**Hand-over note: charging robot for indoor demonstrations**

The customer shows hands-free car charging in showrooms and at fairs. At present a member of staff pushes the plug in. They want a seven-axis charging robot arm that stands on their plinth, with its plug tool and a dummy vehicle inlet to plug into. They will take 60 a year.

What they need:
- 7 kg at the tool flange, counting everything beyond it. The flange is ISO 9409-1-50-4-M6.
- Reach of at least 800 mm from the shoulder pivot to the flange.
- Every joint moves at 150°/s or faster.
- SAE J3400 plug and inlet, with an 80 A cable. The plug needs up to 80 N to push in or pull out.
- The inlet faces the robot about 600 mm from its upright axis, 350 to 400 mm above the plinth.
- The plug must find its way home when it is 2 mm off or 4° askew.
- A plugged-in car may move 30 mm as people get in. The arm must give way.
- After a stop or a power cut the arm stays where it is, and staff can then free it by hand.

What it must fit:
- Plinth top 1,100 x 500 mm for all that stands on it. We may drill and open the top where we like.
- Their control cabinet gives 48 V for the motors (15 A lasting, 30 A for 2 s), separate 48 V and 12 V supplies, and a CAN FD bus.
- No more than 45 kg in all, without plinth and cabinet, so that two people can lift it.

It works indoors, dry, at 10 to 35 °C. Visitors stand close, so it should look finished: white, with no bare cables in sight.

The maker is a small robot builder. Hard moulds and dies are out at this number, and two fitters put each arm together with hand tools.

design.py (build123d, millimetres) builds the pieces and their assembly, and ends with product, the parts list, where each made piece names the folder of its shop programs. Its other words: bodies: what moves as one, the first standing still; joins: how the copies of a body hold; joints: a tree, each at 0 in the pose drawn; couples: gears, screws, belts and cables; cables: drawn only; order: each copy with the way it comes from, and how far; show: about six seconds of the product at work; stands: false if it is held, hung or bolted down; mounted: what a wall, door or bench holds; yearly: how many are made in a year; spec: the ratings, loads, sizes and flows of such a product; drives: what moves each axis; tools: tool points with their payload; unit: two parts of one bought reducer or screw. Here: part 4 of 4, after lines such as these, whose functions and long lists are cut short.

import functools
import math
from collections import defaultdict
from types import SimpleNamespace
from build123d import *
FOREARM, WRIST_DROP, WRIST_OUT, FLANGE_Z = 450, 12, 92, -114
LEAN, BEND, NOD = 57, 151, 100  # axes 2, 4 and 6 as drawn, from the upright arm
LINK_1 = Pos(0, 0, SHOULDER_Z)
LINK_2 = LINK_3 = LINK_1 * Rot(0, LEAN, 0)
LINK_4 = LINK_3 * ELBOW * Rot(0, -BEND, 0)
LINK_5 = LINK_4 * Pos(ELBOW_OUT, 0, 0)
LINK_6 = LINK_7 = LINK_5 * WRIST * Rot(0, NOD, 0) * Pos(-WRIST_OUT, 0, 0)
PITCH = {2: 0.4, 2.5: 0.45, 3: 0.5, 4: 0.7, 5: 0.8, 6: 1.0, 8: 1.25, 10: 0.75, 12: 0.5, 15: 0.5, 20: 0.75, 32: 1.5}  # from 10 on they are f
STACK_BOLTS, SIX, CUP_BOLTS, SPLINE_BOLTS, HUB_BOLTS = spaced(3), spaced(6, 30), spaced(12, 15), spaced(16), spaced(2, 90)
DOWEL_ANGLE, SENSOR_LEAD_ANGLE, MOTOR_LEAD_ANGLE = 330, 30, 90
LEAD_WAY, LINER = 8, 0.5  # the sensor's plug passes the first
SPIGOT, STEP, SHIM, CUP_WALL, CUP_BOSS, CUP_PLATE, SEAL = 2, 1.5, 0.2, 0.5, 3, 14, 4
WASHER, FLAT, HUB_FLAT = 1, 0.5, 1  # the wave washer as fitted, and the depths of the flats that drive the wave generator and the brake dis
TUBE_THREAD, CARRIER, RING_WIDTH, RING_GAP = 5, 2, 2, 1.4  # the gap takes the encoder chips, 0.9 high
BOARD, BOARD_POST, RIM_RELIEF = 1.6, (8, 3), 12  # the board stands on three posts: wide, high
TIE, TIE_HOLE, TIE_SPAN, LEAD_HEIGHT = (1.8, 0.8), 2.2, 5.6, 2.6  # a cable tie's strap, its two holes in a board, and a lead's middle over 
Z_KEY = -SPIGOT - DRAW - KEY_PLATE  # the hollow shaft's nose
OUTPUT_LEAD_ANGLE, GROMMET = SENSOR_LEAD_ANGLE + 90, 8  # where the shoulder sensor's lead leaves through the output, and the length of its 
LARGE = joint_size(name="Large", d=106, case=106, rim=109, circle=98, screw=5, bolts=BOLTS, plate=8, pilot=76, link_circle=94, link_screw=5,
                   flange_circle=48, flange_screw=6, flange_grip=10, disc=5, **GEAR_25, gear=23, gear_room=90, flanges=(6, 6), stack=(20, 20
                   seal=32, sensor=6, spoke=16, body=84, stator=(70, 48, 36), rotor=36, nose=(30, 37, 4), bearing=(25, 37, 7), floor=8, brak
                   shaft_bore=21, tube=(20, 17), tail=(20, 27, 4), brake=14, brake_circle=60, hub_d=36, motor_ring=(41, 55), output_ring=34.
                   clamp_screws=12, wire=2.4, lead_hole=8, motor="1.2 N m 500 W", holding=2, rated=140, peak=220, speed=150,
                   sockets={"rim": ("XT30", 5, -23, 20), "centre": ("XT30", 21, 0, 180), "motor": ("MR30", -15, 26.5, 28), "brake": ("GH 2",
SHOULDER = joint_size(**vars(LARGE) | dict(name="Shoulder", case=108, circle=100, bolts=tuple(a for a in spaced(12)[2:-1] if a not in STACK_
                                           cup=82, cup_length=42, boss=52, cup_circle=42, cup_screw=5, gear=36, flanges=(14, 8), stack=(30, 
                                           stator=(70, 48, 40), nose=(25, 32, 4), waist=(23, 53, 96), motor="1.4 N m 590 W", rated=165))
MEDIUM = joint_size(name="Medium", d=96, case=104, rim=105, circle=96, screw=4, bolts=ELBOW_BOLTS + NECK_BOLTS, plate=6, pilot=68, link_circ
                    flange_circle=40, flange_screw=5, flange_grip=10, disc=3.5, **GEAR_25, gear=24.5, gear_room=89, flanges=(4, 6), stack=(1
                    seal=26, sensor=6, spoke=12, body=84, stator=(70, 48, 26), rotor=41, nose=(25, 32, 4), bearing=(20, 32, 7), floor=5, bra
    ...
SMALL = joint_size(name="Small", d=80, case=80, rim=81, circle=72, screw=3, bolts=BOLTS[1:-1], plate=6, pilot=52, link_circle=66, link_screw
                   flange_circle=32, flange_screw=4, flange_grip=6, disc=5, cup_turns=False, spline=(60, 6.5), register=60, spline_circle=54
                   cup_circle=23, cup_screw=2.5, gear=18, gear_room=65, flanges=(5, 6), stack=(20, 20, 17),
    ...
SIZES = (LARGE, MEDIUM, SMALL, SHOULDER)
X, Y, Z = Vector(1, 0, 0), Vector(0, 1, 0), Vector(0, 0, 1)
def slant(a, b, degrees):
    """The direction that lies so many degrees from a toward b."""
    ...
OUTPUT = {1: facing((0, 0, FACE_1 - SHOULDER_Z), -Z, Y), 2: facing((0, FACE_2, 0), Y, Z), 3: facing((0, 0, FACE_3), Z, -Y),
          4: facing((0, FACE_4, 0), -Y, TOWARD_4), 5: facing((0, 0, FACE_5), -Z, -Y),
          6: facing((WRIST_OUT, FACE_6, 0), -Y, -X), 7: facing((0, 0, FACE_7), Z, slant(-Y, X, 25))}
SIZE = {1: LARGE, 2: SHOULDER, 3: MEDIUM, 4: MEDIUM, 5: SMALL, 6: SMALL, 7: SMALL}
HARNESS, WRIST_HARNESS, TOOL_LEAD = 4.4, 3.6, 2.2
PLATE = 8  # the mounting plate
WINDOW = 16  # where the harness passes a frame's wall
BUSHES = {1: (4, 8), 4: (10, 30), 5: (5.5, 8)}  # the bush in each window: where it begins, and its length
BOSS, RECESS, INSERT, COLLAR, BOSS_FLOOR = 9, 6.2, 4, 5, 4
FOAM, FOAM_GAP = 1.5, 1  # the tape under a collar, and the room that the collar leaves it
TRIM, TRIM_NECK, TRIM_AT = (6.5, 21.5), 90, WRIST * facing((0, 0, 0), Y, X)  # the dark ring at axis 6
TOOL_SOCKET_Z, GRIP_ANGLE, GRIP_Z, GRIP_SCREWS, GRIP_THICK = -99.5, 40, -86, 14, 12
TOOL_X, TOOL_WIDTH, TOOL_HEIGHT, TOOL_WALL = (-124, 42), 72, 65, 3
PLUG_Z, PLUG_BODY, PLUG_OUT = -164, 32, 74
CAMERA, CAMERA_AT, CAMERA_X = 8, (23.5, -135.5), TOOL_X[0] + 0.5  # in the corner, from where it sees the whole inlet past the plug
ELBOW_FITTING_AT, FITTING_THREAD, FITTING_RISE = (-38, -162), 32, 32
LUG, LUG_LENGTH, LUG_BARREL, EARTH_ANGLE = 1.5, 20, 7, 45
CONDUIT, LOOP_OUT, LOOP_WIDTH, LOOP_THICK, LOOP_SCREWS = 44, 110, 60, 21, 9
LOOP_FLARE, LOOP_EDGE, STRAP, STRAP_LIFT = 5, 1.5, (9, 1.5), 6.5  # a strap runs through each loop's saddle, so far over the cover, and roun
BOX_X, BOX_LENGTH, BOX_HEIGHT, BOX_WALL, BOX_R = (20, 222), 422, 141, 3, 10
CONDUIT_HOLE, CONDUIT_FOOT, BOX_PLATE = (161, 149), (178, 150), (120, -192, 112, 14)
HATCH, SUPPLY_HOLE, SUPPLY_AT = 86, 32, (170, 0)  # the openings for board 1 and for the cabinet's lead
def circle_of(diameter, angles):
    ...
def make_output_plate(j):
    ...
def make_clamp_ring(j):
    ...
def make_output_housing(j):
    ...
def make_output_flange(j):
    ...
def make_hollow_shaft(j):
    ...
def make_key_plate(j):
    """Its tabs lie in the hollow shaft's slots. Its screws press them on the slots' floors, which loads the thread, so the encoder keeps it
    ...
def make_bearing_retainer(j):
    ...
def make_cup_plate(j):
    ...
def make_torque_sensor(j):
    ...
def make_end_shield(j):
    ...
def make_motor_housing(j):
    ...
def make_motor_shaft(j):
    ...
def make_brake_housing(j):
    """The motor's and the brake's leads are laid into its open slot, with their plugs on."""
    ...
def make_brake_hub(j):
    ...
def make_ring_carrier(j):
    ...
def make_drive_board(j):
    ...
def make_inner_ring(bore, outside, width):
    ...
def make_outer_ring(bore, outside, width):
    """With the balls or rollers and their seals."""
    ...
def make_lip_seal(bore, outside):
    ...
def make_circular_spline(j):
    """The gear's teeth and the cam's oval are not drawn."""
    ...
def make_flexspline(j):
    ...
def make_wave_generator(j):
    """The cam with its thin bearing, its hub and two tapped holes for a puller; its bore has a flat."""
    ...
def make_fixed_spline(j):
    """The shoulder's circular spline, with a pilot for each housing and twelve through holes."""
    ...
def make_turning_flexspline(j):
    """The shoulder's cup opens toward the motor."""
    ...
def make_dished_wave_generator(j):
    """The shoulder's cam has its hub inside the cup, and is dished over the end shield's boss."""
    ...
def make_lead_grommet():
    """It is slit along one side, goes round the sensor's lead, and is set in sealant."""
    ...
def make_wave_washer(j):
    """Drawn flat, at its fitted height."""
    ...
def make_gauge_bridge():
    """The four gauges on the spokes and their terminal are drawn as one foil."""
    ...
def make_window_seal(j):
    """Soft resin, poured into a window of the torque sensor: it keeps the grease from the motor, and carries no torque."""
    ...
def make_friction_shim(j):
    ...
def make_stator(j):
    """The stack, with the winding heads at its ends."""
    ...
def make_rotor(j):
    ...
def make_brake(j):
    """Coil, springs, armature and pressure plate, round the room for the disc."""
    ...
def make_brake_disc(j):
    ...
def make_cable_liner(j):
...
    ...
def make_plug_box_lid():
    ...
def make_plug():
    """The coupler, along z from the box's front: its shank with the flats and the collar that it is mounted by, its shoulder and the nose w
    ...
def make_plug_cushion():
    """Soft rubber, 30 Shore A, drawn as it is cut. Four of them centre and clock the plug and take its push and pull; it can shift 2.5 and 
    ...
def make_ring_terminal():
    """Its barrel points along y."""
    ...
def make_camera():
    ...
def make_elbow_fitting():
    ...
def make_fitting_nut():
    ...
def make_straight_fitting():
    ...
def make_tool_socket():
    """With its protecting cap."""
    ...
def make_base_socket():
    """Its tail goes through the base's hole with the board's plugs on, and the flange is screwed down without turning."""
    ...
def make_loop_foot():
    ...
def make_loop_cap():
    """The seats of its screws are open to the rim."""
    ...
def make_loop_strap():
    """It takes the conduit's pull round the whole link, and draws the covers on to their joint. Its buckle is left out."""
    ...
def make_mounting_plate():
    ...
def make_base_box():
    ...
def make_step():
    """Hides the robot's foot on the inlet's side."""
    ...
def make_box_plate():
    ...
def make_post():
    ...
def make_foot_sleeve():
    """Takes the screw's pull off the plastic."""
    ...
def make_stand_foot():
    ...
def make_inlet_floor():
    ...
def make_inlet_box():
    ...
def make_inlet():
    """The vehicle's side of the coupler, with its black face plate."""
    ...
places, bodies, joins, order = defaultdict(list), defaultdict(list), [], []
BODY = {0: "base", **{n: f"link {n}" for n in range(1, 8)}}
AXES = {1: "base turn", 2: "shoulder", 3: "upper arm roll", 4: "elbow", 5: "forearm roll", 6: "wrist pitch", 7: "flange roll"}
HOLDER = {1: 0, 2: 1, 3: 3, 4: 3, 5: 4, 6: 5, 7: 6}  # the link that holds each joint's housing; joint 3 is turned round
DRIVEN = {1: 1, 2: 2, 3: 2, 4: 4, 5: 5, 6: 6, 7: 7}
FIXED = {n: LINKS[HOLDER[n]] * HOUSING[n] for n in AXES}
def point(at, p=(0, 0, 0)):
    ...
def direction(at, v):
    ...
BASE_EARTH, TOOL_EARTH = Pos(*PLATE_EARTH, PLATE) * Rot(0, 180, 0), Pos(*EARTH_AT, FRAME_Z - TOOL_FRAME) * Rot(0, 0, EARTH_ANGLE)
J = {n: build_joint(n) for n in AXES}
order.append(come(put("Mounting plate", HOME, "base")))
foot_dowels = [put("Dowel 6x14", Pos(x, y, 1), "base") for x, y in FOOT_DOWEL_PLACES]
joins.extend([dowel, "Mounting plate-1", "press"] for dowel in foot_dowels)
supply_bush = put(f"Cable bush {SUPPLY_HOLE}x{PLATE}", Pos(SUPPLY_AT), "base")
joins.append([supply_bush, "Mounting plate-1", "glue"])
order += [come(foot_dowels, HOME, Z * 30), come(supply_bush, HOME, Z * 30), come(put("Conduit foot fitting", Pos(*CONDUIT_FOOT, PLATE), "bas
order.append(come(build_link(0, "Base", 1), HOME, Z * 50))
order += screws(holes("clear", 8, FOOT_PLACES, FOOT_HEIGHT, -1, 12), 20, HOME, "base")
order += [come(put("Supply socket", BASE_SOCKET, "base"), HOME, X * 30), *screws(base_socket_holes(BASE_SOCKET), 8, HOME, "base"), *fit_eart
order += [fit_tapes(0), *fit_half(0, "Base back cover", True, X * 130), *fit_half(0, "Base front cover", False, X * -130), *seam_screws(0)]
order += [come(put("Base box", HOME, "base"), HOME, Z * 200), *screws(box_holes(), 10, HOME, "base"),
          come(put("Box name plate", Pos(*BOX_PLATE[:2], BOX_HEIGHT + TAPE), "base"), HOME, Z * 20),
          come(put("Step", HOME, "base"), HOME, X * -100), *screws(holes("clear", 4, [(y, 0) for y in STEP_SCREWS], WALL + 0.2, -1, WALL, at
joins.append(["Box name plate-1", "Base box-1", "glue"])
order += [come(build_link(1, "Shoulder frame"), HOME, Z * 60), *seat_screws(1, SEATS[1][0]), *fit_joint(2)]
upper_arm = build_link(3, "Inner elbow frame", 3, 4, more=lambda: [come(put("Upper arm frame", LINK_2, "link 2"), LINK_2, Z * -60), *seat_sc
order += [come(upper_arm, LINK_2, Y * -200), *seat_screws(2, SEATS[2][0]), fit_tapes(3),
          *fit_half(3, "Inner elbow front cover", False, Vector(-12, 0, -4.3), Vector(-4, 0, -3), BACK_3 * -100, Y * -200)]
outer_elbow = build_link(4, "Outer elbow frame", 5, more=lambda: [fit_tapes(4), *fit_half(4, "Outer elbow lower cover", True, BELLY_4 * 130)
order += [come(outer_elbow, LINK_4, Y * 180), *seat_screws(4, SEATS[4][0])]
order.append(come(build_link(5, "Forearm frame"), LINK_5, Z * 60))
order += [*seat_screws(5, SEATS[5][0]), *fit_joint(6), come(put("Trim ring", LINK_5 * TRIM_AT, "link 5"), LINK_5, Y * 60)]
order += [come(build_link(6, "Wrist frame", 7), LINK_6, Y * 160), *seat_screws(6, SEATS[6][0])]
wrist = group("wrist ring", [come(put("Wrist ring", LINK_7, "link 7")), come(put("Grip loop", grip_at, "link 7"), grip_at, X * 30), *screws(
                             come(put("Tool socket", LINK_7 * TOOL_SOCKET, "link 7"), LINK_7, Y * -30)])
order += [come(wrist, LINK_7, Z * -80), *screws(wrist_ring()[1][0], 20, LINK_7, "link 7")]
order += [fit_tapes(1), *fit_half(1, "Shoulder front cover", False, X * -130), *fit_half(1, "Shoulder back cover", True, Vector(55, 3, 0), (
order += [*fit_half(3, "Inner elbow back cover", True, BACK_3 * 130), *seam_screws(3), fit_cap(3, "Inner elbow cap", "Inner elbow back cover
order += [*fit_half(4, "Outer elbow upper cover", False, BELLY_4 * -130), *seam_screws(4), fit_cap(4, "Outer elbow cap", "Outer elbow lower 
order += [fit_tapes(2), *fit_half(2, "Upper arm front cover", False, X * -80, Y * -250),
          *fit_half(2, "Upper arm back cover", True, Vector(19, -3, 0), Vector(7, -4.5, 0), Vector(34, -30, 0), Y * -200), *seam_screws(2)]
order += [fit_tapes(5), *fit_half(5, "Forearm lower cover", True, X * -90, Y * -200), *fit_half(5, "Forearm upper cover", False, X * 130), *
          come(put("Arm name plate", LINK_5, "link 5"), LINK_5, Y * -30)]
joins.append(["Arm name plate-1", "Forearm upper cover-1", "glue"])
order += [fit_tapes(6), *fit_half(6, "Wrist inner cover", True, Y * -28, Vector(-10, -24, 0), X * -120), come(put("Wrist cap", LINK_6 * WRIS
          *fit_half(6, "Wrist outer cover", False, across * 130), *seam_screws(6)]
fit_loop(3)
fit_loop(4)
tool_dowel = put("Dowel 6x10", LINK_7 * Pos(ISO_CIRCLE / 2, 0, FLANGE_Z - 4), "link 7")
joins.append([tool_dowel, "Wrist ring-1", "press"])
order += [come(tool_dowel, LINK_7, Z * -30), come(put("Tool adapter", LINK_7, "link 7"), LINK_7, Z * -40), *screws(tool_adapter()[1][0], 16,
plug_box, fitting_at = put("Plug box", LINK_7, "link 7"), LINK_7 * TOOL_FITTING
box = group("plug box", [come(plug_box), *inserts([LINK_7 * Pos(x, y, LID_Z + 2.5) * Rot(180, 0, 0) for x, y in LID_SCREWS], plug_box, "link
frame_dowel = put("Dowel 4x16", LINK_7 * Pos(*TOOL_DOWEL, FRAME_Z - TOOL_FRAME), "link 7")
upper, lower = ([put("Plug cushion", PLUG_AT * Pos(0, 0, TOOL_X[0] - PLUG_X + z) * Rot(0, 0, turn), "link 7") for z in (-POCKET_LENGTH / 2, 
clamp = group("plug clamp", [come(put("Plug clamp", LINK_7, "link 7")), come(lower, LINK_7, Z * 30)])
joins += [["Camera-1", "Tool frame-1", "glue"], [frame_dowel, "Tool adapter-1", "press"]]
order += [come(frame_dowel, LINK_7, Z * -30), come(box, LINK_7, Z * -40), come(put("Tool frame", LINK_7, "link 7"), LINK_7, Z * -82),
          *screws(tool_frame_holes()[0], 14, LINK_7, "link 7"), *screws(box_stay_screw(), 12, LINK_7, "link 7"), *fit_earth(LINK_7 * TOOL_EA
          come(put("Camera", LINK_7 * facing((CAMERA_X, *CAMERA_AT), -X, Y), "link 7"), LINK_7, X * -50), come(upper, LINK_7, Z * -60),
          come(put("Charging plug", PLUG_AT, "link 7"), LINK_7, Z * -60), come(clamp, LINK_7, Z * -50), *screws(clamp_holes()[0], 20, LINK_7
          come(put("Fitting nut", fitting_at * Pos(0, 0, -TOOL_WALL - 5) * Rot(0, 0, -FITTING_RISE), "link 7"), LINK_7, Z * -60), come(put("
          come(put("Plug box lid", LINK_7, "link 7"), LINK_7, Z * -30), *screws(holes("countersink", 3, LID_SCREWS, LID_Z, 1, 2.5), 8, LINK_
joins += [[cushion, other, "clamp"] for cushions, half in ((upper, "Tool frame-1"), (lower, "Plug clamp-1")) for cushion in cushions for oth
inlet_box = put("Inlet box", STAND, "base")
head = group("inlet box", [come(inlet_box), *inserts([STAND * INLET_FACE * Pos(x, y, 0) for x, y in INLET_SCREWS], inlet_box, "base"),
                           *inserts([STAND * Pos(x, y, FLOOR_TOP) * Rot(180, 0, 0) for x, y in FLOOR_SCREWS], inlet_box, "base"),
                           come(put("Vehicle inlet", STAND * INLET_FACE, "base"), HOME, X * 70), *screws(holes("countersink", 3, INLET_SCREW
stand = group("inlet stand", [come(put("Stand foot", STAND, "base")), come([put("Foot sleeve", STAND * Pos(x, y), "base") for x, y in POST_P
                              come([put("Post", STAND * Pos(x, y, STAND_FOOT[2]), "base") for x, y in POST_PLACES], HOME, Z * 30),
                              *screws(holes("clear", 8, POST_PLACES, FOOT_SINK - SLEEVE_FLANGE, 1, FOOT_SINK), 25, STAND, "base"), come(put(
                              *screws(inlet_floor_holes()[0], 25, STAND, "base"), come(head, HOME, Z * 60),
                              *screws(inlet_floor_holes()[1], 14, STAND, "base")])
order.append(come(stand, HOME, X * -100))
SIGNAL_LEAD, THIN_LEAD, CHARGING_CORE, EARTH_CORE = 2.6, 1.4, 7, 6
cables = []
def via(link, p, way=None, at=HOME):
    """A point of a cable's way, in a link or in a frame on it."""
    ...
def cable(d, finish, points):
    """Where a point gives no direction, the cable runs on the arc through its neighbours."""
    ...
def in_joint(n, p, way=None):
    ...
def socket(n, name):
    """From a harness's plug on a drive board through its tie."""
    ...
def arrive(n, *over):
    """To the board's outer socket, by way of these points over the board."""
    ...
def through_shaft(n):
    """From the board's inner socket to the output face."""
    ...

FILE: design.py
def lead(n, d, finish, start, notch, name, aside=0):
    """A lead of a joint: from its first points up to its notch in the board, and over to its plug."""
    (_, x, y, faces), top, bend = SIZE[n].sockets[name], SIZE[n].z_board + BOARD + 2 * d - 0.4, 3.1 * d
    plug = Vector(x, y) + slant(Y, -X, faces) * aside
    way = (plug - notch).normalized()
    cable(d, finish, [*start, in_joint(n, notch + Z * (top - bend), Z), in_joint(n, notch + way * bend + Z * top, way), in_joint(n, plug + Z * (top - 0.4), way)])


def turning_sensor_lead(n):
    """From the gauges out through flange and plate, back through the hollow shaft beside the harness, and over the board to its plug."""
    j, out, bend = SIZE[n], slant(X, Y, OUTPUT_LEAD_ANGLE), 3.1 * THIN_LEAD
    hole, beside, low, top = j.flange_circle / 2, j.tube[1] / 2 - 3, j.z_gauges - 1.1, j.z_board + BOARD
    (_, x, y, _), loop = j.sockets["sensor"], (hole - beside) / 2
    outward = [(j.gauge_circle / 2, low, -out), (hole + bend, low, -out), (hole, low - bend, -Z), (hole, Z_KEY, -Z), (hole - loop, Z_KEY - loop, -out), (beside, Z_KEY, Z)]
    over = [((3, 5, top + 1), Z), ((4, 10, top + 6), (1, 8, 0)), ((5.5, 20, top + 6), (1, 3, 0)), ((14, 28, top + 6), (3, 1, 0)),
            ((x + 2, y + 10, top + 2), X), ((x + 7, y + 5, top + 2), -Y), ((x + 2, y, top + 2), -X)]
    cable(THIN_LEAD, "blue rubber", [*(via(DRIVEN[n], out * r + Z * z, way, OUTPUT[n]) for r, z, way in outward), *(in_joint(n, p, way) for p, way in over)])


def turned_back(points):
    return [(body, p, -way) for body, p, way in reversed(points)]


def run(link, *points):
    return [via(link, p) for p in points]


cable(HARNESS, "grey rubber", [via(0, (0, -6.5, -6), -Z, BASE_SOCKET), *arrive(1)])
cable(HARNESS, "grey rubber", [*through_shaft(1), *run(1, (0, 6, -150), (0, 27, -104), (0, 57, -72), (0, 79, -58)), *arrive(2, (40, -8, 3))])
cable(HARNESS, "grey rubber", [*through_shaft(2), via(2, (0, -93, 22), Z), *run(2, (0, -90, 45), (0, -82, 63), (0, -63, 82), (0, -33, 111), (0, -7, 138)), *turned_back(through_shaft(3))])
cable(HARNESS, "grey rubber", [*socket(3, "rim"), via(3, (-28, -6, 298), (3, -7, 6.5)), *run(3, (-13, -22.5, 312.5), (-10, -35, 314), (-19, -44.5, 316)),  # round the back of the neck
                               *run(3, (-37, -49.5, 318), (-49.5, -53.5, 314.5), (-54, -61, 316.5), (-55.5, -67, 316), (-61.5, -77, 312.5), (-74, -86.5, 313.5), (-78.5, -87, 316.5)), *arrive(4)])
cable(WRIST_HARNESS, "grey rubber", [*through_shaft(4), via(4, (0, 58, 0), Y), via(4, (14, 79, 12), (7, 2, 7)), via(4, (46, 59, 38), (7, -1, 5)), via(4, (60, 44, 46), (2, -10, 0)),
                                     via(4, (55, 22, 46.5), (-2, -11, 1)), via(4, (54, 7, 51), (2, -9, 3)), *arrive(5)])
cable(WRIST_HARNESS, "grey rubber", [*through_shaft(5), *run(5, (-2, -14, 212), (-4, -44, 250), (-5, -69, 290), (-7, -76, 335), (-9, -76, 371), (-10, -92, 390), (-10, -100, 398)), *arrive(6)])
cable(WRIST_HARNESS, "grey rubber", [*through_shaft(6), via(6, (92, 42, 0), Y), *run(6, (82, 61, 9), (62, 52, 25), (50, 36, 27)), *arrive(7)])
cable(TOOL_LEAD, "grey rubber", [*through_shaft(7), via(7, (0, -7.5, TOOL_SOCKET_Z), -Y), via(7, (0, 0, -5.5), Z, TOOL_SOCKET)])
for n, j in SIZE.items():
    slot, winding = slant(X, Y, MOTOR_LEAD_ANGLE), j.z_stator + j.stator[2] - 3
    for k in (-1, 0, 1):  # the motor's three phases
        aside = X * k * (j.wire + 0.05)
        lead(n, j.wire, "orange rubber", [in_joint(n, slot * (j.stator[0] / 2 - 1.3) + aside + Z * winding, Z)], slot * (j.brake_room / 2 - 0.4) + aside, "motor", -k * (j.wire + 1))
    outer = slot * (j.brake_room + j.wire + THIN_LEAD) / 2
    lead(n, THIN_LEAD, "red rubber", [in_joint(n, outer + Z * (j.z_brake + j.brake / 2), Z)], outer, "brake")
    if j.cup_turns:
        turning_sensor_lead(n)
    else:
        out, groove, bend, low = slant(X, Y, SENSOR_LEAD_ANGLE), j.body / 2 - 1.5, 3.1 * THIN_LEAD, Z * (j.z_gauges + 1.1)
        lead(n, THIN_LEAD, "blue rubber", [in_joint(n, out * j.gauge_circle / 2 + low, out), in_joint(n, out * (groove - bend) + low, out), in_joint(n, out * groove + low + Z * bend, Z)], out * groove, "sensor")
for side in (-1, 1):
    cable(CHARGING_CORE, "orange rubber", [via(7, (TOOL_X[0] + 62, 0, PLUG_Z + 4.5 * side), X), via(7, (ELBOW_FITTING_AT[0], 25, PLUG_Z + 4.5 * side), Y), via(7, (ELBOW_FITTING_AT[0], 54, PLUG_Z + 4.5 * side), Y)])
cable(SIGNAL_LEAD, "grey rubber", [via(7, (TOOL_X[0] + 62, 9, PLUG_Z), X), via(7, (ELBOW_FITTING_AT[0] - 8, 25, PLUG_Z), Y), via(7, (ELBOW_FITTING_AT[0] - 8, 54, PLUG_Z), Y)])
cable(EARTH_CORE, "green rubber", [via(7, (TOOL_X[0] + 62, -9, PLUG_Z), X), via(7, (ELBOW_FITTING_AT[0] + 7.5, 25, PLUG_Z), Y), via(7, (ELBOW_FITTING_AT[0] + 7.5, 54, PLUG_Z), Y)])
LUG_MOUTH = (0, LUG_LENGTH, -LUG_BARREL / 2)
cable(EARTH_CORE, "green rubber", [via(7, LUG_MOUTH, Y, TOOL_EARTH), via(7, (ELBOW_FITTING_AT[0] - 3.5, 27, PLUG_Z + 10.5), Y), via(7, (ELBOW_FITTING_AT[0] - 3.5, 54, PLUG_Z + 10.5), Y)])
cable(EARTH_CORE, "green rubber", [via(0, LUG_MOUTH, Y, BASE_EARTH), via(0, (SUPPLY_AT[0], -18, PLATE + 7), Y), via(0, (SUPPLY_AT[0], 1, 1), (0, 1, -3))])
cable(SIGNAL_LEAD, "black rubber", [via(7, (CAMERA_X + 36, *CAMERA_AT), X), *run(7, (-72, 21, -138), (-56, 13, -149)),
                                    via(7, (ELBOW_FITTING_AT[0] - 8.5, 25, PLUG_Z + 8), Y), via(7, (ELBOW_FITTING_AT[0] - 8.5, 54, PLUG_Z + 8), Y)])


def as_drawn(link, *points):
    """Points of the conduit, which that link takes along."""
    return [(BODY[link], Vector(p), None) for p in points]


# The conduit is clamped in its two fittings, and slides in the loops. It is corrugated, and drawn smooth
cable(CONDUIT, "black plastic", [
    via(0, (*CONDUIT_FOOT, PLATE + 9), Z), *as_drawn(0, (*CONDUIT_HOLE, BOX_HEIGHT), (116, 154, 240)), *as_drawn(1, (90, 112, 315)), *as_drawn(2, (117, 57, 357), (170, 24, 377)),
    via(3, (LOOP_OUT, 0, 0), Z, LOOP_AT[3]), *as_drawn(3, (322, 0, 454), (343, 0, 543), (331, 0, 658)), *as_drawn(4, (295, 0, 738), (227, 0, 791)),
    via(4, (LOOP_OUT, 0, 0), Z, LOOP_AT[4]), *as_drawn(4, (20, 24, 812)), *as_drawn(5, (-120, 82, 769), (-181, 92, 707)), *as_drawn(6, (-230, 93, 631)),
    *as_drawn(7, (-274, 80, 570)), via(7, (19, 0, 27), -X, TOOL_FITTING)])


def copies(name, piece):
    return [at * piece for at in places[name]]


if __name__ == "__main__":
    assembly = Compound(children=[
        *copies("Gauge bridge", make_gauge_bridge()),  # Gauge bridge
        *copies("Mounting plate", make_mounting_plate()),  # Mounting plate
        *copies("Cable bush 32x8", make_cable_bush(32, 8)),  # Cable bush 32x8
        *copies("Conduit foot fitting", make_straight_fitting()),  # Conduit foot fitting
        *copies("Base", make_base()),  # Base
        *copies("Cable tie 4.4", make_cable_tie(HARNESS)),  # Cable tie 4.4
        *copies("Supply socket", make_base_socket()),  # Supply socket
        *copies("Earth terminal", make_ring_terminal()),  # Earth terminal
        *copies("Collar tape 106", make_collar_tape(LARGE.d)),  # Collar tape 106
        *copies("Collar tape 108", make_collar_tape(SHOULDER.case)),  # Collar tape 108
        *copies("Collar tape 104", make_collar_tape(MEDIUM.case)),  # Collar tape 104
        *copies("Collar tape 96", make_collar_tape(MEDIUM.d)),  # Collar tape 96
        *copies("Collar tape 80", make_collar_tape(SMALL.d)),  # Collar tape 80
        *copies("Collar tape 90", make_collar_tape(TRIM_NECK)),  # Collar tape 90
        *copies("Base back cover", make_base_back_cover()),  # Base back cover
        *copies("Base front cover", make_base_front_cover()),  # Base front cover
        *copies("Base box", make_base_box()),  # Base box
        *copies("Box name plate", make_box_plate()),  # Box name plate
        *copies("Step", make_step()),  # Step
        *copies("Shoulder frame", make_shoulder_frame()),  # Shoulder frame
        *copies("Cable bush 16x8", make_cable_bush(16, 8)),  # Cable bush 16x8
        *copies("Shoulder back cover", make_shoulder_back_cover()),  # Shoulder back cover
        *copies("Shoulder front cover", make_shoulder_front_cover()),  # Shoulder front cover
        *copies("Inner elbow frame", make_inner_elbow_frame()),  # Inner elbow frame
        *copies("Cable tie 3.6", make_cable_tie(WRIST_HARNESS)),  # Cable tie 3.6
        *copies("Upper arm frame", make_upper_arm_frame()),  # Upper arm frame
        *copies("Inner elbow back cover", make_inner_elbow_back_cover()),  # Inner elbow back cover
        *copies("Inner elbow front cover", make_inner_elbow_front_cover()),  # Inner elbow front cover
        *copies("Inner elbow cap", make_inner_elbow_cap()),  # Inner elbow cap
        *copies("Upper arm back cover", make_upper_arm_back_cover()),  # Upper arm back cover
        *copies("Upper arm front cover", make_upper_arm_front_cover()),  # Upper arm front cover
        *copies("Outer elbow frame", make_outer_elbow_frame()),  # Outer elbow frame
        *copies("Cable bush 16x30", make_cable_bush(16, 30)),  # Cable bush 16x30
        *copies("Outer elbow lower cover", make_outer_elbow_lower_cover()),  # Outer elbow lower cover
        *copies("Outer elbow upper cover", make_outer_elbow_upper_cover()),  # Outer elbow upper cover
        *copies("Outer elbow cap", make_outer_elbow_cap()),  # Outer elbow cap
        *copies("Forearm frame", make_forearm_frame()),  # Forearm frame
        *copies("Trim ring", make_trim_ring()),  # Trim ring
        *copies("Forearm lower cover", make_forearm_lower_cover()),  # Forearm lower cover
        *copies("Forearm upper cover", make_forearm_upper_cover()),  # Forearm upper cover
        *copies("Arm name plate", make_arm_plate()),  # Arm name plate
        *copies("Wrist frame", make_wrist_frame()),  # Wrist frame
        *copies("Cable tie 2.2", make_cable_tie(TOOL_LEAD)),  # Cable tie 2.2
        *copies("Wrist cap", make_wrist_cap()),  # Wrist cap
        *copies("Wrist inner cover", make_wrist_inner_cover()),  # Wrist inner cover
        *copies("Wrist outer cover", make_wrist_outer_cover()),  # Wrist outer cover
        *copies("Loop foot", make_loop_foot()),  # Loop foot
        *copies("Loop strap", make_loop_strap()),  # Loop strap
        *copies("Loop cap", make_loop_cap()),  # Loop cap
        *copies("Wrist ring", make_wrist_ring()),  # Wrist ring
        *copies("Grip loop", make_grip_loop()),  # Grip loop
        *copies("Tool socket", make_tool_socket()),  # Tool socket
        *copies("Tool adapter", make_tool_adapter()),  # Tool adapter
        *copies("Plug box", make_plug_box()),  # Plug box
        *copies("Charging plug", make_plug()),  # Charging plug
        *copies("Plug cushion", make_plug_cushion()),  # Plug cushion
        *copies("Plug clamp", make_plug_clamp()),  # Plug clamp
        *copies("Tool frame", make_tool_frame()),  # Tool frame
        *copies("Camera", make_camera()),  # Camera
        *copies("Fitting nut", make_fitting_nut()),  # Fitting nut
        *copies("Conduit elbow fitting", make_elbow_fitting()),  # Conduit elbow fitting
        *copies("Plug box lid", make_plug_box_lid()),  # Plug box lid
        *copies("Inlet box", make_inlet_box()),  # Inlet box
        *copies("Vehicle inlet", make_inlet()),  # Vehicle inlet
        *copies("Stand foot", make_stand_foot()),  # Stand foot
        *copies("Foot sleeve", make_foot_sleeve()),  # Foot sleeve
        *copies("Post", make_post()),  # Post
        *copies("Inlet floor", make_inlet_floor()),  # Inlet floor
        *copies("Large output housing", make_output_housing(LARGE)),  # Large output housing
        *copies("Large clamp ring", make_clamp_ring(LARGE)),  # Large clamp ring
        *copies("Large cup plate", make_cup_plate(LARGE)),  # Large cup plate
        *copies("Large flexspline", make_flexspline(LARGE)),  # Large flexspline
        *copies("Large friction shim", make_friction_shim(LARGE)),  # Large friction shim
        *copies("Large torque sensor", make_torque_sensor(LARGE)),  # Large torque sensor
        *copies("Large motor housing", make_motor_housing(LARGE)),  # Large motor housing
        *copies("Large stator", make_stator(LARGE)),  # Large stator
        *copies("Large brake housing", make_brake_housing(LARGE)),  # Large brake housing
        *copies("Large brake", make_brake(LARGE)),  # Large brake
        *copies("Large output plate", make_output_plate(LARGE)),  # Large output plate
        *copies("Large output flange", make_output_flange(LARGE)),  # Large output flange
        *copies("Large wave washer", make_wave_washer(LARGE)),  # Large wave washer
        *copies("Large hollow shaft", make_hollow_shaft(LARGE)),  # Large hollow shaft
        *copies("Large key plate", make_key_plate(LARGE)),  # Large key plate
        *copies("Large bearing retainer", make_bearing_retainer(LARGE)),  # Large bearing retainer
        *copies("Large window seal", make_window_seal(LARGE)),  # Large window seal
        *copies("Large cable liner", make_cable_liner(LARGE)),  # Large cable liner
        *copies("Large circular spline", make_circular_spline(LARGE)),  # Large circular spline
        *copies("Large motor shaft", make_motor_shaft(LARGE)),  # Large motor shaft
        *copies("Large rotor", make_rotor(LARGE)),  # Large rotor
        *copies("Large wave generator", make_wave_generator(LARGE)),  # Large wave generator
        *copies("Large brake hub", make_brake_hub(LARGE)),  # Large brake hub
        *copies("Large brake disc", make_brake_disc(LARGE)),  # Large brake disc
        *copies("Large ring carrier", make_ring_carrier(LARGE)),  # Large ring carrier
        *copies("Large roller bearing inner", make_inner_ring(*LARGE.roller)),  # Large roller bearing inner
        *copies("Large roller bearing outer", make_outer_ring(*LARGE.roller)),  # Large roller bearing outer
        *copies("Large tail bearing inner", make_inner_ring(*LARGE.tail)),  # Large tail bearing inner
        *copies("Large tail bearing outer", make_outer_ring(*LARGE.tail)),  # Large tail bearing outer
        *copies("Large nose bearing inner", make_inner_ring(*LARGE.nose)),  # Large nose bearing inner
        *copies("Large nose bearing outer", make_outer_ring(*LARGE.nose)),  # Large nose bearing outer
        *copies("Large motor bearing inner", make_inner_ring(*LARGE.bearing)),  # Large motor bearing inner
        *copies("Large motor bearing outer", make_outer_ring(*LARGE.bearing)),  # Large motor bearing outer
        *copies("Large output seal", make_lip_seal(LARGE.land, LARGE.land + 10)),  # Large output seal
        *copies("Large shaft seal", make_lip_seal(LARGE.bearing[0], LARGE.seal)),  # Large shaft seal
        *copies("Large motor encoder ring", make_motor_ring(LARGE)),  # Large motor encoder ring
        *copies("Large output encoder ring", make_output_ring(LARGE)),  # Large output encoder ring
        *copies("Large drive board", make_drive_board(LARGE)),  # Large drive board
        *copies("Shoulder output housing", make_output_housing(SHOULDER)),  # Shoulder output housing
        *copies("Shoulder output plate", make_output_plate(SHOULDER)),  # Shoulder output plate
        *copies("Shoulder output flange", make_output_flange(SHOULDER)),  # Shoulder output flange
        *copies("Shoulder torque sensor", make_torque_sensor(SHOULDER)),  # Shoulder torque sensor
        *copies("Shoulder cup plate", make_cup_plate(SHOULDER)),  # Shoulder cup plate
        *copies("Shoulder end shield", make_end_shield(SHOULDER)),  # Shoulder end shield
        *copies("Shoulder motor housing", make_motor_housing(SHOULDER)),  # Shoulder motor housing
        *copies("Shoulder motor shaft", make_motor_shaft(SHOULDER)),  # Shoulder motor shaft
        *copies("Shoulder hollow shaft", make_hollow_shaft(SHOULDER)),  # Shoulder hollow shaft
        *copies("Shoulder cable liner", make_cable_liner(SHOULDER)),  # Shoulder cable liner
        *copies("Shoulder stator", make_stator(SHOULDER)),  # Shoulder stator
        *copies("Shoulder rotor", make_rotor(SHOULDER)),  # Shoulder rotor
        *copies("Shoulder wave washer", make_wave_washer(SHOULDER)),  # Shoulder wave washer
        *copies("Shoulder circular spline", make_fixed_spline(SHOULDER)),  # Shoulder circular spline

        *copies("Shoulder flexspline", make_turning_flexspline(SHOULDER)),  # Shoulder flexspline
        *copies("Shoulder friction shim", make_friction_shim(SHOULDER)),  # Shoulder friction shim
        *copies("Shoulder wave generator", make_dished_wave_generator(SHOULDER)),  # Shoulder wave generator
        *copies("Shoulder nose bearing inner", make_inner_ring(*SHOULDER.nose)),  # Shoulder nose bearing inner
        *copies("Shoulder nose bearing outer", make_outer_ring(*SHOULDER.nose)),  # Shoulder nose bearing outer
        *copies("Lead grommet", make_lead_grommet()),  # Lead grommet
        *copies("Medium output housing", make_output_housing(MEDIUM)),  # Medium output housing
        *copies("Medium clamp ring", make_clamp_ring(MEDIUM)),  # Medium clamp ring
        *copies("Medium cup plate", make_cup_plate(MEDIUM)),  # Medium cup plate
        *copies("Medium flexspline", make_flexspline(MEDIUM)),  # Medium flexspline
        *copies("Medium friction shim", make_friction_shim(MEDIUM)),  # Medium friction shim
        *copies("Medium torque sensor", make_torque_sensor(MEDIUM)),  # Medium torque sensor
        *copies("Medium motor housing", make_motor_housing(MEDIUM)),  # Medium motor housing
        *copies("Medium stator", make_stator(MEDIUM)),  # Medium stator
        *copies("Medium brake housing", make_brake_housing(MEDIUM)),  # Medium brake housing
        *copies("Medium brake", make_brake(MEDIUM)),  # Medium brake
        *copies("Medium output plate", make_output_plate(MEDIUM)),  # Medium output plate
        *copies("Medium output flange", make_output_flange(MEDIUM)),  # Medium output flange
        *copies("Medium wave washer", make_wave_washer(MEDIUM)),  # Medium wave washer
        *copies("Medium hollow shaft", make_hollow_shaft(MEDIUM)),  # Medium hollow shaft
        *copies("Medium key plate", make_key_plate(MEDIUM)),  # Medium key plate
        *copies("Medium bearing retainer", make_bearing_retainer(MEDIUM)),  # Medium bearing retainer
        *copies("Medium window seal", make_window_seal(MEDIUM)),  # Medium window seal
        *copies("Medium cable liner", make_cable_liner(MEDIUM)),  # Medium cable liner
        *copies("Medium circular spline", make_circular_spline(MEDIUM)),  # Medium circular spline
        *copies("Medium motor shaft", make_motor_shaft(MEDIUM)),  # Medium motor shaft
        *copies("Medium rotor", make_rotor(MEDIUM)),  # Medium rotor
        *copies("Medium wave generator", make_wave_generator(MEDIUM)),  # Medium wave generator
        *copies("Medium brake hub", make_brake_hub(MEDIUM)),  # Medium brake hub
        *copies("Medium brake disc", make_brake_disc(MEDIUM)),  # Medium brake disc
        *copies("Medium ring carrier", make_ring_carrier(MEDIUM)),  # Medium ring carrier
        *copies("Medium roller bearing inner", make_inner_ring(*MEDIUM.roller)),  # Medium roller bearing inner
        *copies("Medium roller bearing outer", make_outer_ring(*MEDIUM.roller)),  # Medium roller bearing outer
        *copies("Medium tail bearing inner", make_inner_ring(*MEDIUM.tail)),  # Medium tail bearing inner
        *copies("Medium tail bearing outer", make_outer_ring(*MEDIUM.tail)),  # Medium tail bearing outer
        *copies("Medium nose bearing inner", make_inner_ring(*MEDIUM.nose)),  # Medium nose bearing inner
        *copies("Medium nose bearing outer", make_outer_ring(*MEDIUM.nose)),  # Medium nose bearing outer
        *copies("Medium motor bearing inner", make_inner_ring(*MEDIUM.bearing)),  # Medium motor bearing inner
        *copies("Medium motor bearing outer", make_outer_ring(*MEDIUM.bearing)),  # Medium motor bearing outer
        *copies("Medium output seal", make_lip_seal(MEDIUM.land, MEDIUM.land + 10)),  # Medium output seal
        *copies("Medium shaft seal", make_lip_seal(MEDIUM.bearing[0], MEDIUM.seal)),  # Medium shaft seal
        *copies("Medium motor encoder ring", make_motor_ring(MEDIUM)),  # Medium motor encoder ring
        *copies("Medium output encoder ring", make_output_ring(MEDIUM)),  # Medium output encoder ring
        *copies("Medium drive board", make_drive_board(MEDIUM)),  # Medium drive board
        *copies("Small output housing", make_output_housing(SMALL)),  # Small output housing
        *copies("Small clamp ring", make_clamp_ring(SMALL)),  # Small clamp ring
        *copies("Small cup plate", make_cup_plate(SMALL)),  # Small cup plate
        *copies("Small flexspline", make_flexspline(SMALL)),  # Small flexspline
        *copies("Small friction shim", make_friction_shim(SMALL)),  # Small friction shim
        *copies("Small torque sensor", make_torque_sensor(SMALL)),  # Small torque sensor
        *copies("Small motor housing", make_motor_housing(SMALL)),  # Small motor housing
        *copies("Small stator", make_stator(SMALL)),  # Small stator
        *copies("Small brake housing", make_brake_housing(SMALL)),  # Small brake housing
        *copies("Small brake", make_brake(SMALL)),  # Small brake
        *copies("Small output plate", make_output_plate(SMALL)),  # Small output plate
        *copies("Small output flange", make_output_flange(SMALL)),  # Small output flange
        *copies("Small wave washer", make_wave_washer(SMALL)),  # Small wave washer
        *copies("Small hollow shaft", make_hollow_shaft(SMALL)),  # Small hollow shaft
        *copies("Small key plate", make_key_plate(SMALL)),  # Small key plate
        *copies("Small bearing retainer", make_bearing_retainer(SMALL)),  # Small bearing retainer
        *copies("Small window seal", make_window_seal(SMALL)),  # Small window seal
        *copies("Small cable liner", make_cable_liner(SMALL)),  # Small cable liner
        *copies("Small circular spline", make_circular_spline(SMALL)),  # Small circular spline
        *copies("Small motor shaft", make_motor_shaft(SMALL)),  # Small motor shaft
        *copies("Small rotor", make_rotor(SMALL)),  # Small rotor
        *copies("Small wave generator", make_wave_generator(SMALL)),  # Small wave generator
        *copies("Small brake hub", make_brake_hub(SMALL)),  # Small brake hub
        *copies("Small brake disc", make_brake_disc(SMALL)),  # Small brake disc
        *copies("Small ring carrier", make_ring_carrier(SMALL)),  # Small ring carrier
        *copies("Small roller bearing inner", make_inner_ring(*SMALL.roller)),  # Small roller bearing inner
        *copies("Small roller bearing outer", make_outer_ring(*SMALL.roller)),  # Small roller bearing outer
        *copies("Small tail bearing inner", make_inner_ring(*SMALL.tail)),  # Small tail bearing inner
        *copies("Small tail bearing outer", make_outer_ring(*SMALL.tail)),  # Small tail bearing outer
        *copies("Small nose bearing inner", make_inner_ring(*SMALL.nose)),  # Small nose bearing inner
        *copies("Small nose bearing outer", make_outer_ring(*SMALL.nose)),  # Small nose bearing outer
        *copies("Small motor bearing inner", make_inner_ring(*SMALL.bearing)),  # Small motor bearing inner
        *copies("Small motor bearing outer", make_outer_ring(*SMALL.bearing)),  # Small motor bearing outer
        *copies("Small output seal", make_lip_seal(SMALL.land, SMALL.land + 10)),  # Small output seal
        *copies("Small shaft seal", make_lip_seal(SMALL.bearing[0], SMALL.seal)),  # Small shaft seal
        *copies("Small motor encoder ring", make_motor_ring(SMALL)),  # Small motor encoder ring
        *copies("Small output encoder ring", make_output_ring(SMALL)),  # Small output encoder ring
        *copies("Small drive board", make_drive_board(SMALL)),  # Small drive board
        *copies("Countersunk M2x6", make_countersunk_screw(2, 6)),  # Countersunk M2x6
        *copies("Countersunk M3x10", make_countersunk_screw(3, 10)),  # Countersunk M3x10
        *copies("Countersunk M3x16", make_countersunk_screw(3, 16)),  # Countersunk M3x16
        *copies("Countersunk M3x20", make_countersunk_screw(3, 20)),  # Countersunk M3x20
        *copies("Countersunk M3x30", make_countersunk_screw(3, 30)),  # Countersunk M3x30
        *copies("Countersunk M3x8", make_countersunk_screw(3, 8)),  # Countersunk M3x8
        *copies("Countersunk M4x12", make_countersunk_screw(4, 12)),  # Countersunk M4x12
        *copies("Dowel 3x10", make_dowel(3, 10)),  # Dowel 3x10
        *copies("Dowel 3x18", make_dowel(3, 18)),  # Dowel 3x18
        *copies("Dowel 3x20", make_dowel(3, 20)),  # Dowel 3x20
        *copies("Dowel 3x30", make_dowel(3, 30)),  # Dowel 3x30
        *copies("Dowel 4x12", make_dowel(4, 12)),  # Dowel 4x12
        *copies("Dowel 4x16", make_dowel(4, 16)),  # Dowel 4x16
        *copies("Dowel 5x12", make_dowel(5, 12)),  # Dowel 5x12
        *copies("Dowel 6x10", make_dowel(6, 10)),  # Dowel 6x10
        *copies("Dowel 6x12", make_dowel(6, 12)),  # Dowel 6x12
        *copies("Dowel 6x14", make_dowel(6, 14)),  # Dowel 6x14
        *copies("Insert", make_insert()),  # Insert
        *copies("Screw M2.5x12", make_cap_screw(2.5, 12)),  # Screw M2.5x12
        *copies("Screw M2.5x6", make_cap_screw(2.5, 6)),  # Screw M2.5x6
        *copies("Screw M3x10", make_cap_screw(3, 10)),  # Screw M3x10
        *copies("Screw M3x14", make_cap_screw(3, 14)),  # Screw M3x14
        *copies("Screw M3x16", make_cap_screw(3, 16)),  # Screw M3x16
        *copies("Screw M3x25", make_cap_screw(3, 25)),  # Screw M3x25
        *copies("Screw M3x35", make_cap_screw(3, 35)),  # Screw M3x35
        *copies("Screw M3x8", make_cap_screw(3, 8)),  # Screw M3x8
        *copies("Screw M4x10", make_cap_screw(4, 10)),  # Screw M4x10
        *copies("Screw M4x12", make_cap_screw(4, 12)),  # Screw M4x12
        *copies("Screw M4x14", make_cap_screw(4, 14)),  # Screw M4x14
        *copies("Screw M4x16", make_cap_screw(4, 16)),  # Screw M4x16
        *copies("Screw M4x20", make_cap_screw(4, 20)),  # Screw M4x20
        *copies("Screw M4x25", make_cap_screw(4, 25)),  # Screw M4x25
        *copies("Screw M4x35", make_cap_screw(4, 35)),  # Screw M4x35
        *copies("Screw M5x14", make_cap_screw(5, 14)),  # Screw M5x14
        *copies("Screw M5x16", make_cap_screw(5, 16)),  # Screw M5x16
        *copies("Screw M5x20", make_cap_screw(5, 20)),  # Screw M5x20
        *copies("Screw M5x40", make_cap_screw(5, 40)),  # Screw M5x40
        *copies("Screw M5x50", make_cap_screw(5, 50)),  # Screw M5x50
        *copies("Screw M6x16", make_cap_screw(6, 16)),  # Screw M6x16
        *copies("Screw M6x20", make_cap_screw(6, 20)),  # Screw M6x20
        *copies("Screw M6x8", make_cap_screw(6, 8)),  # Screw M6x8
        *copies("Screw M8x20", make_cap_screw(8, 20)),  # Screw M8x20
        *copies("Screw M8x25", make_cap_screw(8, 25)),  # Screw M8x25
    ])

WHITE, BARE, BLACK = "#f1eee6 paint", "aluminium", "black plastic"
AL_6061, AL_7075, A356, STEEL, STAINLESS = "aluminium 6061-T6", "aluminium 7075-T6", "aluminium A356", "alloy steel 42CrMo4", "stainless steel 304"


def made(name, material, finish, **more):
    return {name: {"folder": name.lower().replace(" ", "_"), "material": material, "finish": finish, **more}}


def bought(name, what, material, finish, grams, **more):
    return {name: {"bought": what, "material": material, "finish": finish, "grams": grams, **more}}


def thread(male, d, pitch, z0, z1, at=((0, 0),)):
    return [{"male": male, "d": d, "pitch": pitch, "from": [x, y, z0], "to": [x, y, z1]} for x, y in at]


pieces = {}
for name in places:
    kind, _, size = name.partition(" ")
    if kind in ("Screw", "Countersunk", "Dowel", "Insert"):
        pieces[name] = {"bought": {"Screw": f"ISO4762 {size}", "Countersunk": f"ISO10642 {size}", "Dowel": f"ISO2338 {size}", "Insert": "INSERT M3x4"}[kind]}
    elif name.endswith(("cover", "elbow cap")):
        pieces |= made(name, "PA12", WHITE)
    elif name == "Base" or name.endswith("frame") and name != "Tool frame":
        pieces |= made(name, AL_7075 if "elbow" in name else A356, BARE)
# Catalogue masses in grams: large, medium, small and, where it has its own, shoulder
GRAMS = {"circular spline": (190, 190, 66, 460), "flexspline": (46, 50, 22, 90), "wave generator": (178, 188, 52, 390), "stator": (515, 365, 160, 575), "rotor": (165, 63, 43, 187), "brake": (255, 172, 108),
         "brake disc": (3.4, 2.2, 1.1), "friction shim": (0.8, 1, 0.4, 2), "wave washer": (0.4, 0.3, 0.3, 0.3), "cable liner": (4, 2.7, 1.8, 4.5), "window seal": (0.8, 0.8, 0.4), "output seal": (4, 3, 3), "shaft seal": (1.2, 0.8, 0.7),
         "output encoder ring": (5, 4, 4.5), "motor encoder ring": (9, 7, 7), "roller bearing inner": (98, 83, 43), "roller bearing outer": (205, 185, 105),
         "motor bearing inner": (8, 7, 3), "motor bearing outer": (14, 12, 5), "nose bearing inner": (3.2, 2.8, 2.3, 2.8), "nose bearing outer": (5, 4.3, 3.6, 4.3),
         "tail bearing inner": (2.3, 1.4, 1.2), "tail bearing outer": (3.6, 2.2, 2)}
for k, j in enumerate(SIZES):
    for name, material, finish in (("output plate", AL_7075, BARE), ("clamp ring", AL_7075, BARE), ("output housing", AL_7075, BARE), ("torque sensor", AL_7075, BARE),
                                   ("motor housing", AL_6061, BARE), ("brake housing", AL_6061, BARE), ("brake hub", STEEL, "blackened steel"), ("output flange", STEEL, "blackened steel"),
                                   ("cup plate", STEEL, "blackened steel"), ("motor shaft", STEEL, "blackened steel"), ("ring carrier", STEEL, "blackened steel"),
                                   *((name, STAINLESS, "stainless steel") for name in ("hollow shaft", "key plate", "bearing retainer")), ("drive board", "FR4", "green plastic"), ("end shield", AL_7075, BARE)):
        if f"{j.name} {name}" in places:
            pieces |= made(f"{j.name} {name}", material, finish)
    for name, male, start, run_out in (("hollow shaft", True, Z_KEY, 3 * PITCH[j.tube[0]]), ("output plate", False, -SPIGOT, 0)):
        pieces[f"{j.name} {name}"]["threads"] = thread(male, j.tube[0], PITCH[j.tube[0]], start, TUBE_THREAD - SPIGOT + run_out)
    pattern = "standard cup, circular spline with pilots" if j.cup_turns else "high-torque cup with large bore and tapped circular spline"
    reducer, frameless = f"strain wave reducer set, size {j.gear_size}, {j.ratio}:1, {pattern}", f"frameless motor {j.stator[0]} x {j.stator[2]}, 48 V {j.motor}"
    brake = f"spring-applied brake {j.brake_room - 1} x {j.brake}, {j.holding} N m, 48 V 8 W"
    bearings = {"roller": "crossed roller bearing RB{0}{2}, {0} x {1} x {2}".format(*j.roller),
                **{kind: "sealed ball bearing {} x {} x {}".format(*sizes) for kind, sizes in (("nose", j.nose), ("motor", j.bearing), ("tail", j.tail))}}
    for name, what, material, finish in (
            ("circular spline", reducer, "steel", "blackened steel"), ("flexspline", reducer, "steel", "steel"), ("wave generator", reducer, "steel", "steel"),
            ("stator", frameless, "steel", "copper"), ("rotor", frameless, "steel", "dark grey paint"),
            ("brake", brake, "steel", "zinc steel"), ("brake disc", brake, "phenolic laminate", "#6b5a45 plastic"),
            ("friction shim", f"diamond-coated friction shim {j.boss} x {SHIM}", "steel", "nickel"),
            ("wave washer", f"wave spring washer {j.nose[1] - 3} x {j.nose[1] - 0.5}, 2.5 free, 40 N at {WASHER}", "spring steel", "steel"),
            ("cable liner", f"nylon tube {j.tube[1]} x {j.tube[1] - 2 * LINER:g}, cut to length", "PA6", "white plastic"),
            ("window seal", "soft polyurethane potting resin, Shore A 30, oil-proof", "rubber", "black rubber"),
            ("output seal", f"shaft seal {j.land} x {j.land + 10} x {SEAL}", "rubber NBR", "black rubber"), ("shaft seal", f"shaft seal {j.bearing[0]} x {j.seal} x {SEAL}", "rubber FKM", "black rubber"),
            ("output encoder ring", f"magnetic nonius encoder ring {j.tube[0]} x {j.output_ring}, 32 and 31 pole pairs", "ferrite", "dark grey plastic"),
            ("motor encoder ring", "magnetic nonius encoder ring {} x {}, {} pole pairs".format(*j.motor_ring, "64 and 63" if j is LARGE else "32 and 31"), "ferrite", "dark grey plastic"),
            *((f"{kind} bearing {side}", what, "steel", "steel") for kind, what in bearings.items() for side in ("inner", "outer"))):
        if f"{j.name} {name}" in places:
            pieces |= bought(f"{j.name} {name}", what, material, finish, GRAMS[name][k])
    if not j.cup_turns:
        pieces[f"{j.name} circular spline"]["threads"] = thread(False, j.spline_screw, PITCH[j.spline_screw], j.z_spline, j.z_spline + j.spline[1], circle_of(j.spline_circle, SPLINE_BOLTS))
for entry in (made("Mounting plate", "mild steel S235", WHITE), made("Base box", "ABS", "#f1eee6 plastic"), made("Step", "PA12", WHITE),
              made("Box name plate", "aluminium 5052-H32", "#8d9294 paint"), made("Arm name plate", "resin", "#9a9fa1 paint"), made("Trim ring", AL_6061, "#6a5a40 paint"),
              made("Wrist cap", "PA12", "black paint"), made("Loop foot", "PA12", WHITE), made("Loop cap", "PA12", WHITE), made("Wrist ring", AL_6061, BARE), made("Grip loop", AL_6061, BARE),
              made("Tool adapter", AL_6061, "black paint"), made("Tool frame", AL_6061, BARE), made("Plug clamp", AL_6061, BARE), made("Plug box", "PA12", WHITE), made("Plug box lid", "PA12", WHITE),
              made("Inlet box", "PA12", WHITE), made("Inlet floor", AL_6061, BARE), made("Post", "aluminium 6063-T6", BARE),
              made("Stand foot", "acetal (POM)", "#f1eee6 plastic"), made("Plug cushion", "rubber EPDM", "black rubber"),
              *(bought(f"Cable bush {WINDOW}x{length}", f"nylon tube {WINDOW} x {WINDOW - 2}, cut {length} long", "PA6", BLACK, round(length / 20, 1)) for _, length in BUSHES.values()),
              bought(f"Cable bush {SUPPLY_HOLE}x{PLATE}", f"nylon tube {SUPPLY_HOLE} x {SUPPLY_HOLE - 2}, cut {PLATE} long", "PA6", BLACK, 0.7),
              bought("Foot sleeve", "flanged compression limiter sleeve for M8, 12 x 10", "steel", "zinc steel", 5.7),
              bought("Gauge bridge", "strain gauge full bridge, 1000 ohm, on foil", "PET", "#b8742a plastic", 0.01),
              *(bought(f"Cable tie {d:g}", f"cable tie {TIE[0]} wide, trimmed", "PA6", "white plastic", 0.05, flexible=True) for d in (HARNESS, WRIST_HARNESS, TOOL_LEAD)),
              *(bought(f"Collar tape {d}", f"self-adhesive EPDM foam tape {COLLAR} x {FOAM}, cut {math.pi * d:.0f} long", "foam", "black rubber", 0.4)
                for d in (LARGE.d, SHOULDER.case, MEDIUM.d, MEDIUM.case, SMALL.d, TRIM_NECK)),
              bought("Lead grommet", f"slit sealing grommet {LEAD_WAY} x {GROMMET}, for a lead of {THIN_LEAD}", "rubber NBR", "black rubber", 0.5),
              bought("Loop strap", f"heavy cable tie {STRAP[0]} wide, 780 N, trimmed", "PA6", "#f1eee6 plastic", 6, flexible=True),
              bought("Charging plug", "SAE J3400 coupler for automatic charging, 80 A, with mounting collar and seating switch", "PA6-GF30", BLACK, 380),
              bought("Vehicle inlet", "SAE J3400 vehicle inlet, dummy", "PA6-GF30", BLACK, 150),
              bought("Earth terminal", "toothed ring terminal M6 for 10 mm2", "copper", "nickel", 5),
              bought("Camera", "USB camera 8 x 36 with LED light, 5 V", "stainless steel 304", BLACK, 8),
              bought("Tool socket", "M8 panel socket, 4 poles, for an M10 x 0.75 hole, with cap", "brass", BLACK, 9, threads=thread(True, 10, PITCH[10], 0, -5.5)),
              bought("Supply socket", "keyed M23 hybrid flange socket: three poles of 30 A, earth on its shell, and four signal poles", "brass", "nickel", 55),
              bought("Conduit foot fitting", "straight fitting for corrugated conduit 44, M32, with cable clamp", "PA6", BLACK, 28, threads=thread(True, FITTING_THREAD, 1.5, 0, -7.5)),
              bought("Conduit elbow fitting", "elbow fitting for corrugated conduit 44, M32, with cable clamp", "PA6", BLACK, 55, threads=thread(True, FITTING_THREAD, 1.5, 0, -11)),
              bought("Fitting nut", "lock nut M32 x 1.5", "PA6", BLACK, 4, threads=thread(False, FITTING_THREAD, 1.5, 0, 5))):
    pieces |= entry

# The controller's limits for the bare arm, counted from the pose as drawn. With the conduit on, it keeps the four rolls within 30 of that pose,
# and the conduit's way from base box to plug box under its length of 1620; the charging moves take 1580.
RANGES = {1: (-166, 166), 2: (-105 - LEAN, 105 - LEAN), 3: (-166, 166), 4: (7 - BEND, 176 - BEND), 5: (-165, 165), 6: (25 - NOD, 265 - NOD), 7: (-175, 175)}
WAYS = {1: (LINK_1, Z), 2: (LINK_2, Y), 3: (LINK_3, Z), 4: (LINK_4, -Y), 5: (LINK_5, Z), 6: (LINK_6, Y), 7: (LINK_7, Z)}  # each axis: its link, and its direction there
# The arm rises and turns to look for the inlet, takes its fix from 180 away, where the plug hides none of it, lines up, feels its way home, charges, draws out and parks.
LOOKING = (1.17, 22.66, 8, 23.24, 7.9, -5.37, -1.98)
LINED_UP, AT_MOUTH = (-1.7, -5.52, 8, 12.01, 6.73, 11.68, -0.81), (-3.08, -21.83, 8, 2.03, 5.21, 18.02, -1.02)
HALF_IN, SEATED = (-3.34, -25.49, 8, -0.66, 4.77, 19, -1.17), (-3.57, -28.83, 8, -3.27, 4.34, 19.72, -1.34)
SHOW = [((30, -30, -10, -74, -20, -5, -25), 1.6), (LOOKING, 1.4), (LINED_UP, 0.5), (AT_MOUTH, 0.5), (HALF_IN, 0.3), (SEATED, 0.3), (SEATED, 0.6),
        (HALF_IN, 0.3), (AT_MOUTH, 0.3), (LINED_UP, 0.5), ((0,) * 7, 0.6)]

product = {
    "name": "Seven-axis vehicle charging robot",
    "yearly": 60,
    "pieces": pieces,
    "bodies": {"base": bodies["base"], **bodies},
    "joins": joins,
    "joints": [{"name": AXES[n], "type": "hinge", "on": BODY[n - 1], "moves": BODY[n], "at": point(FIXED[n]), "axis": direction(*WAYS[n]), "range": RANGES[n]} for n in AXES]
    + [{"name": f"motor {n}", "type": "hinge", "on": BODY[HOLDER[n]], "moves": f"rotor {n}", "at": point(FIXED[n], Z * SIZE[n].z_stator), "axis": direction(*WAYS[n])} for n in AXES],
    # The flexspline stands and the circular spline is the output, so the motor makes one turn more than the gear's ratio; the shoulder's cup is its output, and turns against the motor.
    "couples": [{"follows": f"motor {n}", "drive": AXES[n], "ratio": -SIZE[n].ratio if SIZE[n].cup_turns else (SIZE[n].ratio + 1) * (1 if DRIVEN[n] == n else -1),
                 "between": [J[n].wave_generator, J[n].circular_spline if DRIVEN[n] == n and not SIZE[n].cup_turns else J[n].flexspline], "unit": True} for n in AXES],
    "drives": [{"joint": AXES[n], "by": [J[n].stator, J[n].rotor], "rated": SIZE[n].rated, "peak": SIZE[n].peak, "speed": SIZE[n].speed, "brake": True} for n in AXES],
    "tools": [{"on": "Wrist ring-1", "at": point(LINK_7, Z * FLANGE_Z), "payload_kg": 7}],
    "cables": cables,
    "order": order,
    "show": [{"move": dict(zip(AXES.values(), pose)), "seconds": seconds} for pose, seconds in SHOW],
    "stands": False,
    "mounted": ["Mounting plate-1", "Stand foot-1"],
    "spec": {"grams": 38000, "volts": 48, "mates": [["Wrist ring-1", "PCD 50"]]},
}
